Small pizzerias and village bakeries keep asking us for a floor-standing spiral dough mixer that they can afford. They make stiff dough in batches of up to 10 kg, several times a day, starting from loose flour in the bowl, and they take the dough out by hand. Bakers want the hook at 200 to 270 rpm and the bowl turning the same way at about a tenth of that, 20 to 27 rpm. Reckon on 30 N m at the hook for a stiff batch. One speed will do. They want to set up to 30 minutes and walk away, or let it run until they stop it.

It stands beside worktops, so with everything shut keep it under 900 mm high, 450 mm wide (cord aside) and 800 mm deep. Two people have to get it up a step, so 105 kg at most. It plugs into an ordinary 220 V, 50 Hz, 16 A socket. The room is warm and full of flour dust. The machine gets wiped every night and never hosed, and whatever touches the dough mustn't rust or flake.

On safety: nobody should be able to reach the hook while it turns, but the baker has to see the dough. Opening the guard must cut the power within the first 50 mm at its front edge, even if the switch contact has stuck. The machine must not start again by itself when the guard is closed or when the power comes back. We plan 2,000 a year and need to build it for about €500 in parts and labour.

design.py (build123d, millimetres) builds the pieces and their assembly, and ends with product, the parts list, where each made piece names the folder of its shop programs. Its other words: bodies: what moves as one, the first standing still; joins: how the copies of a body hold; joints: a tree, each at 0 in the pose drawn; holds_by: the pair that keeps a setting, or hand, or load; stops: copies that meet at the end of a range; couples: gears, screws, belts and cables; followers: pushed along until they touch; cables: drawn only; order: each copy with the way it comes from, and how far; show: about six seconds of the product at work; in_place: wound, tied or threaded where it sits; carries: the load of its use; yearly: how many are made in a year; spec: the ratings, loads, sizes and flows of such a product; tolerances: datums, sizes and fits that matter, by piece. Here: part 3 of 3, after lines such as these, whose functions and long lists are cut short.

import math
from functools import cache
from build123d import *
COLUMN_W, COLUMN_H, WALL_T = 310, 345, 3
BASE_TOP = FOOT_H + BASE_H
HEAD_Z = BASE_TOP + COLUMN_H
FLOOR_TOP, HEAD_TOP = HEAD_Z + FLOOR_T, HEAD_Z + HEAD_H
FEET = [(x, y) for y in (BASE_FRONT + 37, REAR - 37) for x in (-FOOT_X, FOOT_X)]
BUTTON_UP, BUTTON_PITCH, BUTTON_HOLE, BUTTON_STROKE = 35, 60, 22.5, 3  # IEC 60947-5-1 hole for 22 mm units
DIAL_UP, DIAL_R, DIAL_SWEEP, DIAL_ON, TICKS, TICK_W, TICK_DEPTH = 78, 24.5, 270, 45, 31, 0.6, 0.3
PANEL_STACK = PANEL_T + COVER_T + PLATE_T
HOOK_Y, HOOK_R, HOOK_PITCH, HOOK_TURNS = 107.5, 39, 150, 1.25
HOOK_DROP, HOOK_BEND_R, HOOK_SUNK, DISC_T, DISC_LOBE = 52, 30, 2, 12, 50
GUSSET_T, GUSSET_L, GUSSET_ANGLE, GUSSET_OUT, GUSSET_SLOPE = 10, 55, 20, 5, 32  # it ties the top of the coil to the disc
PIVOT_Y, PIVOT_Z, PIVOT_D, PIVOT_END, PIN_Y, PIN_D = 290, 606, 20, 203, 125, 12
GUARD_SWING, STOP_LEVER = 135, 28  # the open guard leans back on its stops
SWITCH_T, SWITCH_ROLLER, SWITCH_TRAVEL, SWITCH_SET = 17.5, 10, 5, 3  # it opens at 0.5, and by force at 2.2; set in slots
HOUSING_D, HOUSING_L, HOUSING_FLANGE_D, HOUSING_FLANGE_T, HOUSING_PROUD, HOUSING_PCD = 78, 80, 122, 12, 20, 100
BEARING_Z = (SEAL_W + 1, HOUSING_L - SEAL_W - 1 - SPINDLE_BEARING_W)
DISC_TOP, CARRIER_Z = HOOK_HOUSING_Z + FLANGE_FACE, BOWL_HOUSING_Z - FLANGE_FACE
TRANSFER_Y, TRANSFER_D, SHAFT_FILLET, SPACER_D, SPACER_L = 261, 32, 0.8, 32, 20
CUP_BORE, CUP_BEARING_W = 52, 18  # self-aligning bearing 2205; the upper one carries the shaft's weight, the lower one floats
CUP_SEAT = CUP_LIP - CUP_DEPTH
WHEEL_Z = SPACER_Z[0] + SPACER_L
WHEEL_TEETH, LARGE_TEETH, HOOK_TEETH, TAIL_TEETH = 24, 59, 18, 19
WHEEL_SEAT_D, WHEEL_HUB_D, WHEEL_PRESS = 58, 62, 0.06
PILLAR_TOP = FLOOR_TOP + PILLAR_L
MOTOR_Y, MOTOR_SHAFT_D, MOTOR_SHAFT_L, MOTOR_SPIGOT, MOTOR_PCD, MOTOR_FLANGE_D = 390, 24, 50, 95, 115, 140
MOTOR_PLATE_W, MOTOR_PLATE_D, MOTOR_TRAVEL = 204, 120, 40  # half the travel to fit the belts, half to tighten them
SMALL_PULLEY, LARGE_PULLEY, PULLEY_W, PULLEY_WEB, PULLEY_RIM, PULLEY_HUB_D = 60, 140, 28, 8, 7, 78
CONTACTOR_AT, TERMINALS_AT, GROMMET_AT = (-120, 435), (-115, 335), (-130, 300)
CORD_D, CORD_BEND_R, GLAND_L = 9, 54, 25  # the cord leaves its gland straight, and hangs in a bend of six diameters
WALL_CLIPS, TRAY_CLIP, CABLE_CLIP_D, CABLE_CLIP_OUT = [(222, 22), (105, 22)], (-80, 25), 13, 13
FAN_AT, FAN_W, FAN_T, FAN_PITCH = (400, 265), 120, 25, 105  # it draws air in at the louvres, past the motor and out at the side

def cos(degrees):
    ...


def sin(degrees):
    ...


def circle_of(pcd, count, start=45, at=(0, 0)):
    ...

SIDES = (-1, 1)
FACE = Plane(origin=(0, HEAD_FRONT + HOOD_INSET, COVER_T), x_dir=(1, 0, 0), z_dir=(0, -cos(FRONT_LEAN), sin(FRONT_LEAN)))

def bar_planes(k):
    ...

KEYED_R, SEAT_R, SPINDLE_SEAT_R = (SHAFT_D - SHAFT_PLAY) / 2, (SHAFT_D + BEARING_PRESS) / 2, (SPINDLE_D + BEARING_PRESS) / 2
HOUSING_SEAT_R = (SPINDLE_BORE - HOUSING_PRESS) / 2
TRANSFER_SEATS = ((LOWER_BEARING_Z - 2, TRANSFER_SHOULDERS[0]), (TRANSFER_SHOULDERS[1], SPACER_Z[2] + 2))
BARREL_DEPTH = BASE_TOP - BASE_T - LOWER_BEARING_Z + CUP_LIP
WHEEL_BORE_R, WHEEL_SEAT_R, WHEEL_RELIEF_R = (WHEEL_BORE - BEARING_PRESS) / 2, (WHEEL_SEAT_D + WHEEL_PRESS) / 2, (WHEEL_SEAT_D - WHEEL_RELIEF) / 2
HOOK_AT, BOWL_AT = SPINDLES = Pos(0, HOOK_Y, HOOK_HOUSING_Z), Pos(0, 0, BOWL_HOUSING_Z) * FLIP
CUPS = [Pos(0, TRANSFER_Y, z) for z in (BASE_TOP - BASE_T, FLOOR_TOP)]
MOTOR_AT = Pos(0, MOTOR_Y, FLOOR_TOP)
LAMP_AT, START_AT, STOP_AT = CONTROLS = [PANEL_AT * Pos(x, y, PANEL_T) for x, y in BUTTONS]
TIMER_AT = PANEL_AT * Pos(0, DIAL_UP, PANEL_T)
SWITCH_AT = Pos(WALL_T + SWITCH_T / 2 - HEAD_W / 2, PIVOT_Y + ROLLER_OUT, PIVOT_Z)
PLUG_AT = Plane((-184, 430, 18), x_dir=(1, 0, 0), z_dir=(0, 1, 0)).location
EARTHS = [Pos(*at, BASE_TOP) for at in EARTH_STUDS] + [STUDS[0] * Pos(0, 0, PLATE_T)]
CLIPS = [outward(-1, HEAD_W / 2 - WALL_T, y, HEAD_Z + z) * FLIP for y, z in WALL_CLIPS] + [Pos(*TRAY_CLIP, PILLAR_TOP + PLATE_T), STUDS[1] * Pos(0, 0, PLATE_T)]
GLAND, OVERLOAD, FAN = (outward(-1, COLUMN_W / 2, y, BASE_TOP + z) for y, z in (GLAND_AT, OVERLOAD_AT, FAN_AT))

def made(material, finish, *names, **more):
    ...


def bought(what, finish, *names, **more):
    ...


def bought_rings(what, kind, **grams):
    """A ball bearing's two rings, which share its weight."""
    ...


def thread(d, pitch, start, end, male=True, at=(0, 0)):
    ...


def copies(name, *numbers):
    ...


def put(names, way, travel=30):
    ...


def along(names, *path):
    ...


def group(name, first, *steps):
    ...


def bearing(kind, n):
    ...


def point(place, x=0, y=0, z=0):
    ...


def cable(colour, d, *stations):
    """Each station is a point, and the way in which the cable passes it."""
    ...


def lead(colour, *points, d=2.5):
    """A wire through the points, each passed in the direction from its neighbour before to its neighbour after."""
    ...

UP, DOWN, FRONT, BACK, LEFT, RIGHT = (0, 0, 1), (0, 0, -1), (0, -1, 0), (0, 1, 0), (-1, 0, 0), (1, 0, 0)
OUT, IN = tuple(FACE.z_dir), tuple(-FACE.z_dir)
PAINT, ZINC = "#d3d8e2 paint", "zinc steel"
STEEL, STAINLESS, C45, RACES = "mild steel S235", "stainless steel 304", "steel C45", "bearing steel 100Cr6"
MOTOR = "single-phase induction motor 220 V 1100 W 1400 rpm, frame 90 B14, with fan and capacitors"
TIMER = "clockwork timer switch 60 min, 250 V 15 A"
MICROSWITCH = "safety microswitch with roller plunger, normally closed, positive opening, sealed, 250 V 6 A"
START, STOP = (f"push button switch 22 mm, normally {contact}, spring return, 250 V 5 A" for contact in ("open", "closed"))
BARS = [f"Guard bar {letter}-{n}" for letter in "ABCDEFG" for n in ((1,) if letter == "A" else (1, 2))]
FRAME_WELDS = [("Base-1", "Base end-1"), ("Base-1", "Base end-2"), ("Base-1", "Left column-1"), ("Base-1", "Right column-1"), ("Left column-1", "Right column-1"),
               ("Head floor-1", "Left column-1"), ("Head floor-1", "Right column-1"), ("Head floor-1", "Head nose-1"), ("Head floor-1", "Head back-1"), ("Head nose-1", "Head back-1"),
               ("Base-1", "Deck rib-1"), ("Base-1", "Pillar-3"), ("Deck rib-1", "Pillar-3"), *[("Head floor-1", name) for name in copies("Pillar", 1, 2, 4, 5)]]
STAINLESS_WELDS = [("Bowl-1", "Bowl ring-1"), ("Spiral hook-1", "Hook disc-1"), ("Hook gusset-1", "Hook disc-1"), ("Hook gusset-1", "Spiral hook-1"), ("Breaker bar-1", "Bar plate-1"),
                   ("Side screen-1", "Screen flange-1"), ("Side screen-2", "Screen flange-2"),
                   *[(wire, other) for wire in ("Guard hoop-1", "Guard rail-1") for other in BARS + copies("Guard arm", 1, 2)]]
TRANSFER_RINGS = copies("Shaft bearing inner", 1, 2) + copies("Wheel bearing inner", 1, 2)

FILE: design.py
# The outer rings in the cup and the barrel are push fits
# Seals and bushes come over size, and have their seats' size here
PRESS_FITS = [*[(f"{piece}-{k}", f"{seat}-{(k + 1) // 2}") for k in (1, 2, 3, 4)
                for piece, seat in (("Spindle bearing inner", "Spindle"), ("Spindle bearing outer", "Spindle housing"), ("Shaft seal", "Spindle housing"))],
              *[(inner, "Transfer shaft-1") for inner in TRANSFER_RINGS], *[(outer, "Pulley sprocket-1") for outer in copies("Wheel bearing outer", 1, 2)],
              *[(f"Shoe bearing-{k}", f"Tensioner shoe-{(k + 1) // 2}") for k in range(1, 7)],
              *[(f"Rear nut-{n}", "Right column-1" if n % 2 else "Left column-1") for n in range(1, 7)], *[(stud, "Earth plate-1") for stud in copies("Plate stud", 1, 2)],
              ("Large pulley-1", "Pulley sprocket-1"), ("Pivot bush-1", "Head back-1"), ("Pivot bush-2", "Head back-1")]


def spindle_parts(n):
    return [f"{name}-{n}" for name in ("Spindle", "Spindle spacer", "Seal sleeve", "Long key", "End washer", "End screw, thread lock")] \
        + copies("Spindle bearing inner", 2 * n - 1, 2 * n) + copies("Flange screw, thread lock", 3 * n - 2, 3 * n - 1, 3 * n)

def spindle_steps(n, name, outer, inner, *backing):
    return [group(name, f"Spindle housing-{n}", put(bearing("Spindle", 2 * n - 1), outer), put(f"Shaft seal-{2 * n - 1}", outer), put(f"Spindle-{n}", outer, 150),
                  put(f"Spindle spacer-{n}", inner, 120), put(bearing("Spindle", 2 * n), inner, 90), put(f"Seal sleeve-{n}", inner, 70), put(f"Shaft seal-{2 * n}", inner, 70)),
            along("@" + name, Vector(outer) * 120, (0, -300, 0)), *backing, put(copies("Washer", *range(4 * n + 1, 4 * n + 5)), inner, 150),
            put(copies("Housing screw, thread lock", *range(4 * n - 3, 4 * n + 1)), inner, 150)]

def side_steps(n, out, inward):
    return [put(f"Stop pin-{n}", out), put(f"Pin screw, thread lock-{n}", inward, 20), put(f"Stop pin-{n + 2}", inward, 10), put(f"Pin screw, thread lock-{n + 2}", out),
            put(f"Pivot bush-{n}", out), put(f"Pivot-{n}", out), put(f"Cam-{n}", inward, 15), along(f"Set screw, thread lock-{n + 1}", (0, -40, 0), (0, 0, 60))]


def end_steps(n, way):
    return [put(f"End washer-{n}", way), put(f"End screw, thread lock-{n}", way)]


def tensioner_steps(n, roller, clamp, *way_in):
    return [group(f"shoe {n}", f"Tensioner shoe-{n}", put(f"Shoe bearing-{2 * n - 1}", -Vector(roller)), put(f"Shoe bearing-{2 * n}", roller)),
            group(f"tensioner {n}", f"Tensioner slide-{n}", put(f"Tensioner post-{n}", roller), put(f"@shoe {n}", roller),
                  put(f"Post washer-{n}", roller), put(f"Post screw, thread lock-{n}", roller, 40)),
            along(f"@tensioner {n}", *way_in), put(f"Spring washer-{n}", clamp, 60), put(f"Pillar screw-{n}", clamp, 70)]


def contactor(pole, end, up=0):
    return (CONTACTOR_AT[0] + 9 * (pole - 2), CONTACTOR_AT[1] + 28 * end, BASE_TOP + 80 + up)


def terminal(pole, end, up=0):
    return (TERMINALS_AT[0] + 6 * pole, TERMINALS_AT[1] + 8 * end, BASE_TOP + 20 + up)


def control(place, pole, back=0):
    return point(place, 5 * pole, 0, -40 - back)


def tails(place, *args):
    """A terminal and the point 20 above it."""
    return place(*args), place(*args, 20)


def timer(pole, back=0):
    return point(TIMER_AT, 12 * pole, 0, -PANEL_STACK - 28 - back)


def overload(pole, back=0):
    return point(OVERLOAD, 0, 9 * pole, -WALL_T - 32 - back)


def motor(pole, down=0):
    return (95, MOTOR_Y + 15 * pole, FLOOR_TOP - 160 - down)


def switch(pole, back=0):
    return point(SWITCH_AT, 0, 44 + back, 6 * pole)


def fan(pole, back=0):
    return point(FAN, 40 + 4 * pole, FAN_W / 2 + back, -WALL_T - FAN_T / 2)


def riser(k):
    """The k-th wire's way up the column and through the grommet."""
    x, y = circle_of(6, 6, at=GROMMET_AT)[k]
    return [(x, y + 15, HEAD_Z - 170), (x, y, HEAD_Z - 25), (x, y, HEAD_Z), (x, y, FLOOR_TOP + 8)]


def forward(k):
    """The k-th wire's way through the clips: along the head's left wall, in a loop across the tray, and up to the earth plate."""
    wall, nose, tray, plate = ([point(at, x, *circle_of(6, 6, at=(CABLE_CLIP_OUT, CABLE_CLIP_D / 2 + 0.5))[k]) for x in (10, -10)] for at in CLIPS)
    bends = [(-128, 52, PILLAR_TOP - 15), (-108, 38, PILLAR_TOP + 8), (0, 38, PILLAR_TOP + 14), (70, 35, PILLAR_TOP + 22), (90, 25, PILLAR_TOP + 65)]
    cheek, edge, *slack = (list(Vector(p) + Vector(0, *circle_of(6, 6)[k])) for p in bends)
    return [(wall[0][0] + 10, 270, wall[0][2] - 14), *wall, *nose, cheek, edge, *tray[::-1], *slack, *plate, point(CLIPS[3], -20, 20 + 2 * k, 45)]


def wire(colour, start, *rest, d=2.5):
    *between, end = rest
    return lead(colour, *start, *[p for run in between for p in run], *end[::-1], d=d)


CORD_END = [point(GLAND, z=-8), point(GLAND, z=-25)]
CORD_BEND = [(point(GLAND, 0, CORD_BEND_R * (1 - cos(a)), GLAND_L + CORD_BEND_R * sin(a)), (cos(a), 0, sin(a))) for a in (90, 45, 0)]
CORD_EARTH, FRAME_EARTH, MOTOR_EARTH, PANEL_EARTH = ([point(at, 0, 17, 4), point(at, 0, 28, 14)] for at in EARTHS)
UNDER_MOTOR = [[(-60, 400 + 6 * k, 255), (70, 400 + 6 * k, 255), (100, 400 + 6 * k, 290)] for k in (-1, 0, 1)]
UNDER_SWITCH = [[(-135 - 4 * k, y, FLOOR_TOP + 20) for y in (385, 330)] for k in (0, 1)]
LIVE_IN, NEUTRAL_IN, HOLD_IN, HOLD_OUT = tails(contactor, 0, -1), tails(contactor, 1, -1), tails(contactor, 3, -1), tails(contactor, 3, 1)

product = {
    "name": "Spiral dough mixer, 20 litres",
    "yearly": 2000,
    "pieces": {
        **made(STEEL, PAINT, "Base", "Base end", "Deck rib", "Left column", "Right column", "Head floor", "Head nose", "Head back", "Pillar", "Bowl carrier", "Motor plate"),
        **made("steel DC01", PAINT, "Rear cover"),
        **made("galvanised steel DX51D", ZINC, "Bottom cover"),
        **made("stainless steel 430", "stainless steel", "Wire tray"),  # it lies in the head, over the dough, and so carries no zinc
        **made("steel DC01", "tin", "Earth plate"),  # soft enough for the clinch studs; the tin keeps the earth contact sound
        **made("rubber NBR", "black rubber", "Foot"),
        **made("ABS V0", "#dde2ec plastic", "Top cover"),
        **made("PC", "#1b1b1f plastic", "Control panel"),
        **made("ABS", "black plastic", "Knob"),
        **made("aluminium 5052-H32", "aluminium", "Knob cap"),
        **made(STAINLESS, "polished stainless steel", "Bowl", "Bowl ring", "Spiral hook", "Hook disc", "Hook gusset", "Breaker bar", "Bar plate",
               "Guard hoop", "Guard rail", "Guard arm", "Pivot", "Stop pin", "Side screen", "Screen flange", *[f"Guard bar {letter}" for letter in "ABCDEFG"]),
        **made(C45, "blackened steel", "Transfer shaft", "Seal sleeve", "Pulley sprocket", "Large sprocket", "Hook sprocket", "Tail sprocket"),
        **made("cast iron", "grey paint", "Spindle housing", "Large pulley", "Motor pulley"),
        **made("cast iron", "grey paint", "Bearing cup", "Bearing barrel", inside="cast iron"),  # the bores are bearing seats: masked, and left bare and greased
        **made(STEEL, ZINC, "Backing ring", "Spindle spacer", "Shaft spacer", "Keyed collar", "Tensioner slide", "Tensioner post", "Cam"),
        **made(C45, "nickel", "Spindle"),
        **made("acetal (POM)", "white plastic", "Tensioner shoe"),
        # Fasteners
        **bought("ISO4017 M8x16", ZINC, "Motor screw, thread lock"),
        **bought("ISO4017 M8x16", "stainless steel", "Bowl screw, thread lock", "Bar screw, thread lock", material=STAINLESS),
        **bought("ISO4017 M8x20", ZINC, "End screw, thread lock", "Housing screw, thread lock", "Pillar screw"),
        **bought("ISO4017 M8x20", "stainless steel", "Flange screw, thread lock", material=STAINLESS),
        **bought("ISO4017 M8x25", ZINC, "Foot screw"),
        **bought("ISO4762 M6x14", ZINC, "Plate screw, thread lock", "Pin screw, thread lock"),
        **bought("ISO4762 M6x16", ZINC, "Cup screw, thread lock", "Barrel screw, thread lock"),
        **bought("ISO4017 M6x35", ZINC, "Post screw, thread lock"),
        **bought("ISO7045 M5x12", ZINC, "Cover screw", "Rear screw", "Earth stud", "Clip screw"),
        **bought("ISO7045 M5x12", "stainless steel", "Screen screw, thread lock", material=STAINLESS),
        **bought("ISO7045 M4x6", ZINC, "Bottom screw, thread lock"),
        **bought("ISO7045 M4x8", ZINC, "Fixing screw, thread lock"),
        **bought("ISO7045 M4x30", ZINC, "Switch screw"),
        **bought("ISO7045 M4x35", ZINC, "Fan screw"),
        **bought("STUD M5x12", ZINC, "Plate stud"),
        **bought("CLINCH M5", ZINC, "Rear nut"),
        **bought("ISO4026 M3x8", "blackened steel", "Knob screw"),
        **bought("ISO4026 M6x8", "blackened steel", "Set screw, thread lock"),
        **bought("ISO4026 M6x12", "stainless steel", "Arm screw, thread lock", material=STAINLESS),
        **bought("ISO4032 M3", ZINC, "Knob nut"),
        **bought("ISO4032 M5", ZINC, "Earth nut"),
        **bought("ISO10511 M4", ZINC, "Switch nut", "Fan nut"),
        **bought("ISO7040 M5", ZINC, "Clip nut"),
        **bought("ISO7040 M8", ZINC, "Foot nut"),
        **bought("ISO4035 M10x0.75", ZINC, "Bush nut"),  # the panel nuts that come with timer and overload switch
        **bought("ISO7089 M6", ZINC, "Plate washer"),
        **bought("ISO7089 M8", ZINC, "Washer"),
        **bought("large washer ISO 7093 6.4 x 18 x 1.6", ZINC, "Post washer", material="steel"),
        **bought("conical spring lock washer DIN 6796 8.4 x 18 x 2", "blackened steel", "Spring washer", material="spring steel"),  # drawn pressed flat
        # The teeth bite through the paint, and so earth the rear cover too
        **bought("toothed lock washer DIN 6798 A 5.3", ZINC, "Earth washer", "Rear washer", material="spring steel"),
        **bought("shaft end washer 34 x 8.5 x 3", ZINC, "End washer", material="steel"),
        **bought("knurled blind rivet nut M5, flat head", ZINC, "Rivet nut", material="steel", threads=[thread(5, 0.8, 0, -10, False)]),
        **bought("spacer sleeve 7 x 5.3 x 4", ZINC, "Cover sleeve", material="steel"),
        # Drive
        **bought("parallel key DIN 6885 A 8x7x36", "steel", "Long key", material=C45),
        **bought("parallel key DIN 6885 A 8x7x18", "steel", "Short key", material=C45),
        **bought_rings("ball bearing 6206-2RS/C4, 30 x 62 x 16", "Spindle", inner=55, outer=145),
        **bought_rings("self-aligning ball bearing 2205-2RS, 25 x 52 x 18", "Shaft", inner=45, outer=115),
        **bought_rings("ball bearing 6005-2RS/C3, 25 x 47 x 12", "Wheel", inner=22, outer=58),
        **bought("ball bearing 6001-2RS, 12 x 28 x 8", "steel", "Shoe bearing", material=RACES, grams=22),
        **bought("radial shaft seal 40 x 62 x 8, NBR", "black rubber", "Shaft seal", material="rubber NBR"),
        **bought("retaining ring for bores DIN 472 52 x 2", "blackened steel", "Retaining ring", material="spring steel", flexible=True),
        **bought("flanged plain bush 14 x 16 x 8", "grey plastic", "Pivot bush", material="acetal (POM)"),
        **bought("V-belt XPZ 587, 10 x 8", "black rubber", "V-belt", material="rubber CR"),
        **bought("roller chain 06B-1, 76 links", "blackened steel", "Hook chain", material="steel", grams=295),
        **bought("roller chain 06B-1, 74 links", "blackened steel", "Transfer chain", material="steel", grams=290),
        **bought("roller chain 06B-1, 96 links", "blackened steel", "Bowl chain", material="steel", grams=375),
        # Electrics
        **bought(MOTOR, "#4a5a6a paint", "Motor", material="aluminium", grams=15000, threads=[thread(8, 1.25, 0, -14, False, p) for p in circle_of(MOTOR_PCD, 4)]),
        **bought(MOTOR, "steel", "Motor shaft", material="steel"),
        **bought(TIMER, ZINC, "Timer", material="steel", grams=70, threads=[thread(10, 0.75, 5.5, -2)]),
        **bought(TIMER, "steel", "Timer shaft", material="steel", grams=5),
        **bought("pilot lamp 22 mm, LED 220 V 0.5 W", "#f0281e plastic", "Power lamp", material="PC", grams=18, threads=[thread(22, 1, 0, -16)]),
        **bought(START, "chrome", "Start button", material="zinc", grams=35, threads=[thread(22, 1, 0, -16)]),
        **bought(START, "#0c8a4a plastic", "Start cap", material="PC"),
        **bought(STOP, "chrome", "Stop button", material="zinc", grams=35, threads=[thread(22, 1, 0, -16)]),
        **bought(STOP, "#c01822 plastic", "Stop cap", material="PC"),
        **bought("ring nut M22 x 1", ZINC, "Ring nut", material="steel", threads=[thread(22, 1, 0, 6, False)]),
        **bought(MICROSWITCH, "black plastic", "Guard switch", material="PBT-GF30 V0"),
        **bought(MICROSWITCH, "red plastic", "Switch plunger", material="PBT-GF30 V0"),
        **bought("contactor 12 A, coil 220 V, with auxiliary contact", "grey plastic", "Contactor", material="PA6-GF30 V0", grams=330),
        **bought("terminal block, 2 poles, 250 V 15 A", "white plastic", "Terminal block", material="PA6 V0"),
        **bought("thermal overload circuit breaker 250 V 8 A, push to reset", "black plastic", "Overload switch", material="bakelite",
                 threads=[thread(10, 0.75, 10, -2)]),
        **bought("ring terminal lug M5", "brass", "Earth lug", material="brass"),
        **bought("GLAND M16", "black plastic", "Cord gland"),
        **bought("gland lock nut M16 x 1.5", "black plastic", "Gland nut", material="PA6", threads=[thread(16, 1.5, 0, 5, False)]),
        **bought("P-clip for a 9 mm bundle, screw M5", "white plastic", "Cable clip", material="PA6"),
        **bought("axial fan 120 x 25, 220 V 15 W, 110 m3/h", "black plastic", "Fan", material="PBT-GF30 V0", grams=300),
        **bought("grommet for a 16 mm hole", "black rubber", "Grommet", material="rubber"),
        **bought("earthed mains plug 250 V 16 A", "black plastic", "Mains plug", material="PVC"),
    },
    "bodies": {
        "frame": ["Base-1"],
        "rotor": ["Motor shaft-1", "Long key-3", "Motor pulley-1", "Set screw, thread lock-1"],
        "free wheel": ["Pulley sprocket-1", "Large pulley-1", *copies("Wheel bearing outer", 1, 2)],
        "hook": [*spindle_parts(1), "Large sprocket-1", "Hook sprocket-1", "Hook disc-1", "Spiral hook-1", "Hook gusset-1"],
        "transfer": ["Transfer shaft-1", "Large sprocket-2", "Tail sprocket-1", *copies("Short key", 1, 2), *copies("Shaft spacer", 1, 2, 3, 4),
                     *TRANSFER_RINGS, *copies("End washer", 3, 4), *copies("End screw, thread lock", 3, 4)],
        "bowl": [*spindle_parts(2), "Large sprocket-3", "Keyed collar-1", "Bowl carrier-1", "Bowl ring-1", "Bowl-1", *copies("Bowl screw, thread lock", 1, 2, 3, 4)],
        "guard": ["Guard hoop-1", "Guard rail-1", *BARS, *[f"{name}-{n}" for name in ("Guard arm", "Pivot", "Arm screw, thread lock", "Cam") for n in (1, 2)], *copies("Set screw, thread lock", 2, 3)],
        "plunger": ["Switch plunger-1"], "knob": ["Timer shaft-1", "Knob-1", "Knob screw-1", "Knob nut-1", "Knob cap-1"], "start": ["Start cap-1"], "stop": ["Stop cap-1"],
    },
    "joins": [*[[a, b, "weld"] for a, b in FRAME_WELDS],  # MIG, ground flush outside
              *[[a, b, "weld"] for a, b in STAINLESS_WELDS],  # TIG; the hook's welds go all round, and their toes are ground smooth
              *[[a, b, "press"] for a, b in PRESS_FITS], *[[f"Rivet nut-{n}", "Head nose-1" if n % 2 else "Head back-1", "crimp"] for n in (1, 2, 3, 4)],
              ["Control panel-1", "Top cover-1", "glue"], ["Knob cap-1", "Knob-1", "glue"]],
    # Motor plate, tensioner slides and guard switch are set and then locked, and have no joints
    "joints": [
        {"name": "motor", "type": "hinge", "on": "frame", "moves": "rotor", "at": point(MOTOR_AT), "axis": DOWN},
        {"name": "hook", "type": "hinge", "on": "frame", "moves": "hook", "at": point(HOOK_AT, z=HOUSING_L / 2), "axis": DOWN},
        {"name": "transfer", "type": "hinge", "on": "frame", "moves": "transfer", "at": point(CUPS[1]), "axis": DOWN},
        # The free wheel's bearings sit on the transfer shaft, which turns slowly inside it
        {"name": "pulley", "type": "hinge", "on": "frame", "moves": "free wheel", "at": [0, TRANSFER_Y, WHEEL_Z + PULLEY_W / 2], "axis": DOWN},
        {"name": "bowl", "type": "hinge", "on": "frame", "moves": "bowl", "at": point(BOWL_AT, z=HOUSING_L / 2), "axis": DOWN},
        {"name": "guard", "type": "hinge", "on": "frame", "moves": "guard", "at": [0, PIVOT_Y, PIVOT_Z], "axis": LEFT, "range": [0, GUARD_SWING]},
        {"name": "interlock", "type": "slide", "on": "frame", "moves": "plunger", "at": point(SWITCH_AT, y=15), "axis": BACK, "range": [0, SWITCH_TRAVEL]},
        # The clockwork runs the knob back to 0 as the minutes pass; it stays only at -DIAL_ON, for steady running
        {"name": "timer", "type": "hinge", "on": "frame", "moves": "knob", "at": point(TIMER_AT), "axis": IN, "range": [-DIAL_ON, DIAL_SWEEP], "holds_by": ["Timer shaft-1", "Timer-1"]},
        {"name": "start", "type": "slide", "on": "frame", "moves": "start", "at": point(START_AT), "axis": IN, "range": [0, BUTTON_STROKE]},
        {"name": "stop", "type": "slide", "on": "frame", "moves": "stop", "at": point(STOP_AT), "axis": IN, "range": [0, BUTTON_STROKE]},
    ],
    "stops": [{"joint": "guard", "at": 0, "between": ["Guard arm-1", "Stop pin-1"]}, {"joint": "guard", "at": GUARD_SWING, "between": ["Cam-1", "Stop pin-3"]}],
    "couples": [
        {"follows": "pulley", "drive": "motor", "ratio": SMALL_PULLEY / LARGE_PULLEY, "between": ["Large pulley-1", "Motor pulley-1"], "belt": "V-belt-1"},
        {"follows": "hook", "drive": "pulley", "ratio": WHEEL_TEETH / LARGE_TEETH, "between": ["Large sprocket-1", "Pulley sprocket-1"], "belt": "Hook chain-1"},
        {"follows": "transfer", "drive": "hook", "ratio": HOOK_TEETH / LARGE_TEETH, "between": ["Large sprocket-2", "Hook sprocket-1"], "belt": "Transfer chain-1"},
        {"follows": "bowl", "drive": "transfer", "ratio": TAIL_TEETH / LARGE_TEETH, "between": ["Large sprocket-3", "Tail sprocket-1"], "belt": "Bowl chain-1"},
    ],
    "followers": [{"joint": "interlock", "between": ["Switch plunger-1", "Cam-1"], "toward": -1}],
    "cables": [
        # The cord is 2 m long, and the loop of wires on the tray is long enough to lift the top cover
        cable("black", CORD_D, (point(PLUG_AT), FRONT), *CORD_BEND, (CORD_END[0], RIGHT)),
        # Power: cord, terminal block, overload switch, contactor, motor and fan
        wire("brown", CORD_END, tails(terminal, -1, -1)), wire("blue", CORD_END, tails(terminal, 1, -1)), wire("green", CORD_END, CORD_EARTH),
        wire("brown", tails(terminal, -1, 1), [(-100, 370, 320)], tails(overload, -1)), wire("brown", tails(overload, 1), LIVE_IN),
        wire("blue", tails(terminal, 1, 1), [(-112, 375, 280)], NEUTRAL_IN),
        wire("brown", tails(contactor, 0, 1), UNDER_MOTOR[2], tails(motor, 1)), wire("blue", tails(contactor, 1, 1), UNDER_MOTOR[1], tails(motor, 0)),
        wire("green", MOTOR_EARTH, UNDER_MOTOR[0], tails(motor, -1)),
        wire("brown", tails(contactor, 0, 1), [(-112, 468, 345)], tails(fan, 1)), wire("blue", tails(contactor, 1, 1), [(-108, 462, 345)], tails(fan, -1)),
        # Lamp across the supply; guard switch, stop, timer and start in series with the coil; the auxiliary contact bridges start
        wire("brown", LIVE_IN, riser(0), forward(0), tails(control, LAMP_AT, -1)), wire("blue", NEUTRAL_IN, riser(1), forward(1), tails(control, LAMP_AT, 1)),
        wire("brown", LIVE_IN, riser(2), UNDER_SWITCH[0][::-1], tails(switch, -1)), wire("red", tails(switch, 1), UNDER_SWITCH[1], forward(2), tails(control, STOP_AT, 1)),
        wire("red", tails(control, STOP_AT, -1), tails(timer, 1)), wire("red", tails(timer, -1), tails(control, START_AT, -1)),
        wire("red", HOLD_IN, riser(3), forward(3), tails(control, START_AT, -1)), wire("red", HOLD_OUT, riser(4), forward(4), tails(control, START_AT, 1)),
        wire("green", FRAME_EARTH, riser(5), forward(5), [point(EARTHS[3], 20, 30, 40)], PANEL_EARTH),
        wire("red", HOLD_OUT, tails(contactor, 4, 1)), wire("blue", tails(contactor, 4, -1), NEUTRAL_IN),
    ],
    "order": [
        # Frame
        {"put": ["Base-1"]}, put("Deck rib-1", FRONT, 300), put("Pillar-3", DOWN, 140), put("Base end-1", FRONT), put("Base end-2", BACK), put("Left column-1", UP), put("Right column-1", UP),
        put("Head floor-1", UP), put(copies("Pillar", 1, 2, 4, 5), UP), put("Head nose-1", FRONT, 300), put("Head back-1", BACK, 300),
        *[along(copies("Rear nut", n, n + 2, n + 4), (0, -10, 0), (30 * s, 0, 0), (0, 40, 0)) for n, s in enumerate(SIDES, 1)],

        put(copies("Foot", 1, 2, 3, 4), DOWN), put(copies("Washer", 1, 2, 3, 4), DOWN, 50), put(copies("Foot screw", 1, 2, 3, 4), DOWN, 60),
        *[along(f"Foot nut-{n}", (0, 0, 20), (-x / 2, 0, 0), (0, 0, -50)) for n, (x, _) in enumerate(FEET, 1)],
        # Spindles and transfer shaft
        *spindle_steps(1, "hook spindle", DOWN, UP), *spindle_steps(2, "bowl spindle", UP, DOWN, put("Backing ring-1", DOWN, 150)),
        # The transfer shaft takes its bearings and the free wheel on the press, and is lowered in whole; the barrel slides over its lower bearing
        group("cup", "Bearing cup-1", put(bearing("Shaft", 2), UP), put("Retaining ring-1", UP)),
        group("free wheel", "Pulley sprocket-1", put("Large pulley-1", DOWN, 45),
              put(bearing("Wheel", 1), DOWN), put("Shaft spacer-2", UP, 50), put(bearing("Wheel", 2), UP)),
        group("shaft", "Transfer shaft-1", put(bearing("Shaft", 1), DOWN, 70), put("@cup", UP, 150), put("Shaft spacer-1", UP, 130),
              put("@free wheel", UP, 110), put("Shaft spacer-3", UP, 60)),
        put("@shaft", UP, 580), along(copies("Cup screw, thread lock", 1, 2, 3, 4), (0, 0, -40), (0, 350, 0)),
        put("Bearing barrel-1", DOWN, 160), along(copies("Barrel screw, thread lock", 1, 2, 3, 4), (0, 0, 30), (0, 350, 0)),
        # Electrics in the column
        along("Terminal block-1", (0, 0, 5), (30, 0, 0), (0, 250, 0)), along("Contactor-1", (0, 0, 5), (30, 0, 0), (0, 150, 0)),
        along(copies("Fixing screw, thread lock", 1, 2, 3, 4), (0, 0, 100), (30, 0, 0), (0, 250, 0)),
        along(copies("Earth washer", 1, 2, 3), (0, 0, 15), (0, 250, 0)), along(copies("Earth lug", 1, 2, 3), (0, 0, 15), (0, 250, 0)),
        along(copies("Earth stud", 1, 2, 3), (0, 0, 25), (0, 250, 0)), put(copies("Earth nut", 1, 2, 3), DOWN, 150),
        along("Overload switch-1", (50, 0, 0), (0, 100, 0)), put("Bush nut-2", LEFT),
        put("Cord gland-1", LEFT), along("Gland nut-1", (80, 0, 0), (0, 250, 0)), put("Grommet-1", UP), put("Mains plug-1", LEFT),
        along("Fan-1", (40, 0, 0), (0, 200, 0)), put(copies("Fan screw", 1, 2, 3, 4), LEFT, 40), put(copies("Fan nut", 1, 2, 3, 4), RIGHT, 15),
        put(copies("Clip screw", 1, 2), LEFT, 15), put(copies("Cable clip", 1, 2), RIGHT, 15), put(copies("Clip nut", 1, 2), RIGHT, 15),
        along("Motor plate-1", (0, MOTOR_TRAVEL / 2, 0), (0, 0, 130)), put(copies("Plate washer", 1, 2, 3, 4), UP, 130), put(copies("Plate screw, thread lock", 1, 2, 3, 4), UP, 130),
        along(["Motor-1", "Motor shaft-1"], (0, 0, -60), (0, 220, 0)), put(copies("Motor screw, thread lock", 1, 2, 3, 4), UP, 130),

        put("Long key-3", RIGHT, 10), put("Motor pulley-1", UP, 120), along("Set screw, thread lock-1", (35, 0, 0), (0, 0, 130)),
        {"put": copies("V-belt", 1, 2), "in_place": "wound"},
        # Bowl, hook and breaker bar
        group("breaker", "Bar plate-1", put("Breaker bar-1", DOWN)), group("hook", "Hook disc-1", put("Spiral hook-1", DOWN),
              put("Hook gusset-1", (-sin(GUSSET_ANGLE), cos(GUSSET_ANGLE), 0), 60)),
        group("bowl", "Bowl ring-1", put("Bowl-1", UP)),
        put("Bowl carrier-1", UP), put(copies("Flange screw, thread lock", 4, 5, 6), UP), along("@bowl", (0, 0, 10), (0, -420, 0)),
        along(copies("Bowl screw, thread lock", 1, 2, 3, 4), (0, 0, -18), (0, -260, 0)),
        along("@hook", (0, 0, -3.3), (0, -215, 0), (0, 0, 300)), put(copies("Flange screw, thread lock", 1, 2, 3), DOWN, 22),
        along("@breaker", (0, -100, 0), (0, 0, 300)), put(copies("Bar screw, thread lock", 1, 2), UP, 130),
        *[group(f"screen {n}", f"Screen flange-{n}", put(f"Side screen-{n}", DOWN)) for n in (1, 2)],
        put("@screen 1", RIGHT, 220), put("@screen 2", LEFT, 220), put(copies("Screen screw, thread lock", 1, 2, 3, 4), UP, 130),
        # Sprockets and chains; each chain is laid round open and closed with a connecting link
        put("Long key-1", RIGHT, 10), put("Large sprocket-1", UP, 60), put("Hook sprocket-1", UP), *end_steps(1, UP),
        *tensioner_steps(1, DOWN, UP, (0, 0, 100)), {"put": ["Hook chain-1"], "in_place": "wound"}, *tensioner_steps(2, UP, UP, (0, 0, 100)),
        put("Short key-2", RIGHT, 10), put("Large sprocket-2", UP, 40), *end_steps(3, UP), {"put": ["Transfer chain-1"], "in_place": "wound"},
        put("Shaft spacer-4", DOWN, 140), put(["Long key-2", "Short key-1"], RIGHT, 10), put(["Large sprocket-3", "Tail sprocket-1"], DOWN, 140),
        put("Keyed collar-1", DOWN, 100), *end_steps(2, DOWN), *end_steps(4, DOWN),
        *tensioner_steps(3, UP, DOWN, (0, 0, -30), (-40, 0, 0), (0, 0, -100)), {"put": ["Bowl chain-1"], "in_place": "wound"},
        group("tray", "Wire tray-1", put("Clip screw-3", DOWN), put("Cable clip-3", UP), put("Clip nut-3", UP)),
        put("@tray", UP, 60), put(copies("Spring washer", 4, 5), UP, 60), put(copies("Pillar screw", 4, 5), UP, 70),
        # Guard
        *side_steps(1, LEFT, RIGHT), *side_steps(2, RIGHT, LEFT),
        along(["Guard switch-1", "Switch plunger-1"], (0, 10, 0), (0, 0, 80)), put(copies("Switch screw", 1, 2), LEFT, 35), put(copies("Switch nut", 1, 2), RIGHT, 15),
        group("guard", "Guard hoop-1", put(copies("Guard arm", 1, 2), BACK), put("Guard rail-1", FRONT),
              *[put(name, at.y_dir * math.copysign(1, at.y_dir.Z)) for name, at in zip(BARS, [at for k in range(7) for at in bar_planes(k)])]),
        put("@guard", FRONT, 400), put("Arm screw, thread lock-1", LEFT), put("Arm screw, thread lock-2", RIGHT),
        # Controls and covers
        group("knob", "Knob-1", put("Knob nut-1", IN), put("Knob cap-1", OUT)),
        group("plate", "Earth plate-1", put(copies("Plate stud", 1, 2), OUT), put(["Earth washer-4", "Cable clip-4"], IN), put("Earth lug-4", IN), put(["Earth nut-4", "Clip nut-4"], IN)),
        group("cover", "Top cover-1", put("Control panel-1", OUT), put("@plate", IN), put(["Timer-1", "Timer shaft-1"], IN), put("Bush nut-1", OUT),
              put("@knob", OUT), put("Knob screw-1", -FACE.y_dir, 20), put("Power lamp-1", OUT, 50),
              put(["Start button-1", "Start cap-1"], OUT, 50), put(["Stop button-1", "Stop cap-1"], OUT, 50), put(copies("Ring nut", 1, 2, 3), IN, 40)),
        put(copies("Rivet nut", 1, 2), LEFT, 15), put(copies("Rivet nut", 3, 4), RIGHT, 15),
        put("@cover", UP, 60), put(copies("Cover sleeve", 1, 2), LEFT, 15), put(copies("Cover sleeve", 3, 4), RIGHT, 15),
        put(copies("Cover screw", 1, 2), LEFT, 15), put(copies("Cover screw", 3, 4), RIGHT, 15),
        put("Bottom cover-1", DOWN, 60), put(copies("Bottom screw, thread lock", *range(1, 7)), DOWN),
        put("Rear cover-1", BACK),
        put(copies("Rear washer", *range(1, 7)), BACK), put(copies("Rear screw", *range(1, 7)), BACK),
    ],
    "tolerances": {  # the bearing seats, and the pulley's press fit
        "Spindle": {"features": [{"at": [SPINDLE_SEAT_R, 0, BEARING_Z[0] + 5], "size": "h5", "ra": 0.4}]},
        "Transfer shaft": {"features": [{"at": [SEAT_R, 0, sum(seat) / 2], "size": "h5", "ra": 0.4} for seat in TRANSFER_SEATS]},
        "Spindle housing": {"features": [{"at": [HOUSING_SEAT_R, 0, z + 5], "size": "JS7", "ra": 1.6} for z in BEARING_Z]},  # about the size as drawn, this is 62 N7
        "Bearing cup": {"features": [{"at": [CUP_BORE / 2, 0, CUP_SEAT + 5], "size": "H7", "ra": 1.6}]},
        "Bearing barrel": {"features": [{"at": [CUP_BORE / 2, 0, 10 - BARREL_DEPTH], "size": "H7", "ra": 1.6}]},
        "Pulley sprocket": {"features": [{"at": [WHEEL_SEAT_R, 0, PULLEY_W - 5], "size": "js7"}]},
        "Large pulley": {"features": [{"at": [WHEEL_SEAT_D / 2, 0, PULLEY_W / 2], "size": "JS7"}]},
    },
    "carries": [{"on": ["Bowl-1"], "newtons": 120}],  # 12 kg of dough
    "spec": {"volts": 220, "watts": 1100, "rpm": 1400, "size": [406, 700, 790], "grams": 92000,
             "loads": [{"joint": "hook", "newton_metres": 40}, {"joint": "guard", "newtons": 30},
                       {"on": "Spiral hook-1", "newtons": 650, "way": BACK, "at": [HOOK_R, HOOK_Y, DISC_TOP - HOOK_DROP - HOOK_PITCH]}],  # 40 N m on its lowest half turn
             "work": [{"drive": "motor", "by": "motor", "rated": 7500, "out": "hook", "newtons": 36000}]},  # N mm; the bowl and the losses take the rest
    "show": [{"move": {"guard": GUARD_SWING}, "seconds": 1.2}, {"move": {"guard": 0}, "seconds": 1}, {"light": True, "move": {"timer": 90}, "seconds": 0.6},
             {"move": {"start": BUTTON_STROKE}, "seconds": 0.2}, {"move": {"start": 0}, "seconds": 0.2}, {"move": {"motor": 10000}, "seconds": 3.2, "steady": True},
             {"move": {"stop": BUTTON_STROKE}, "seconds": 0.2}, {"move": {"stop": 0}, "seconds": 0.2}],
}
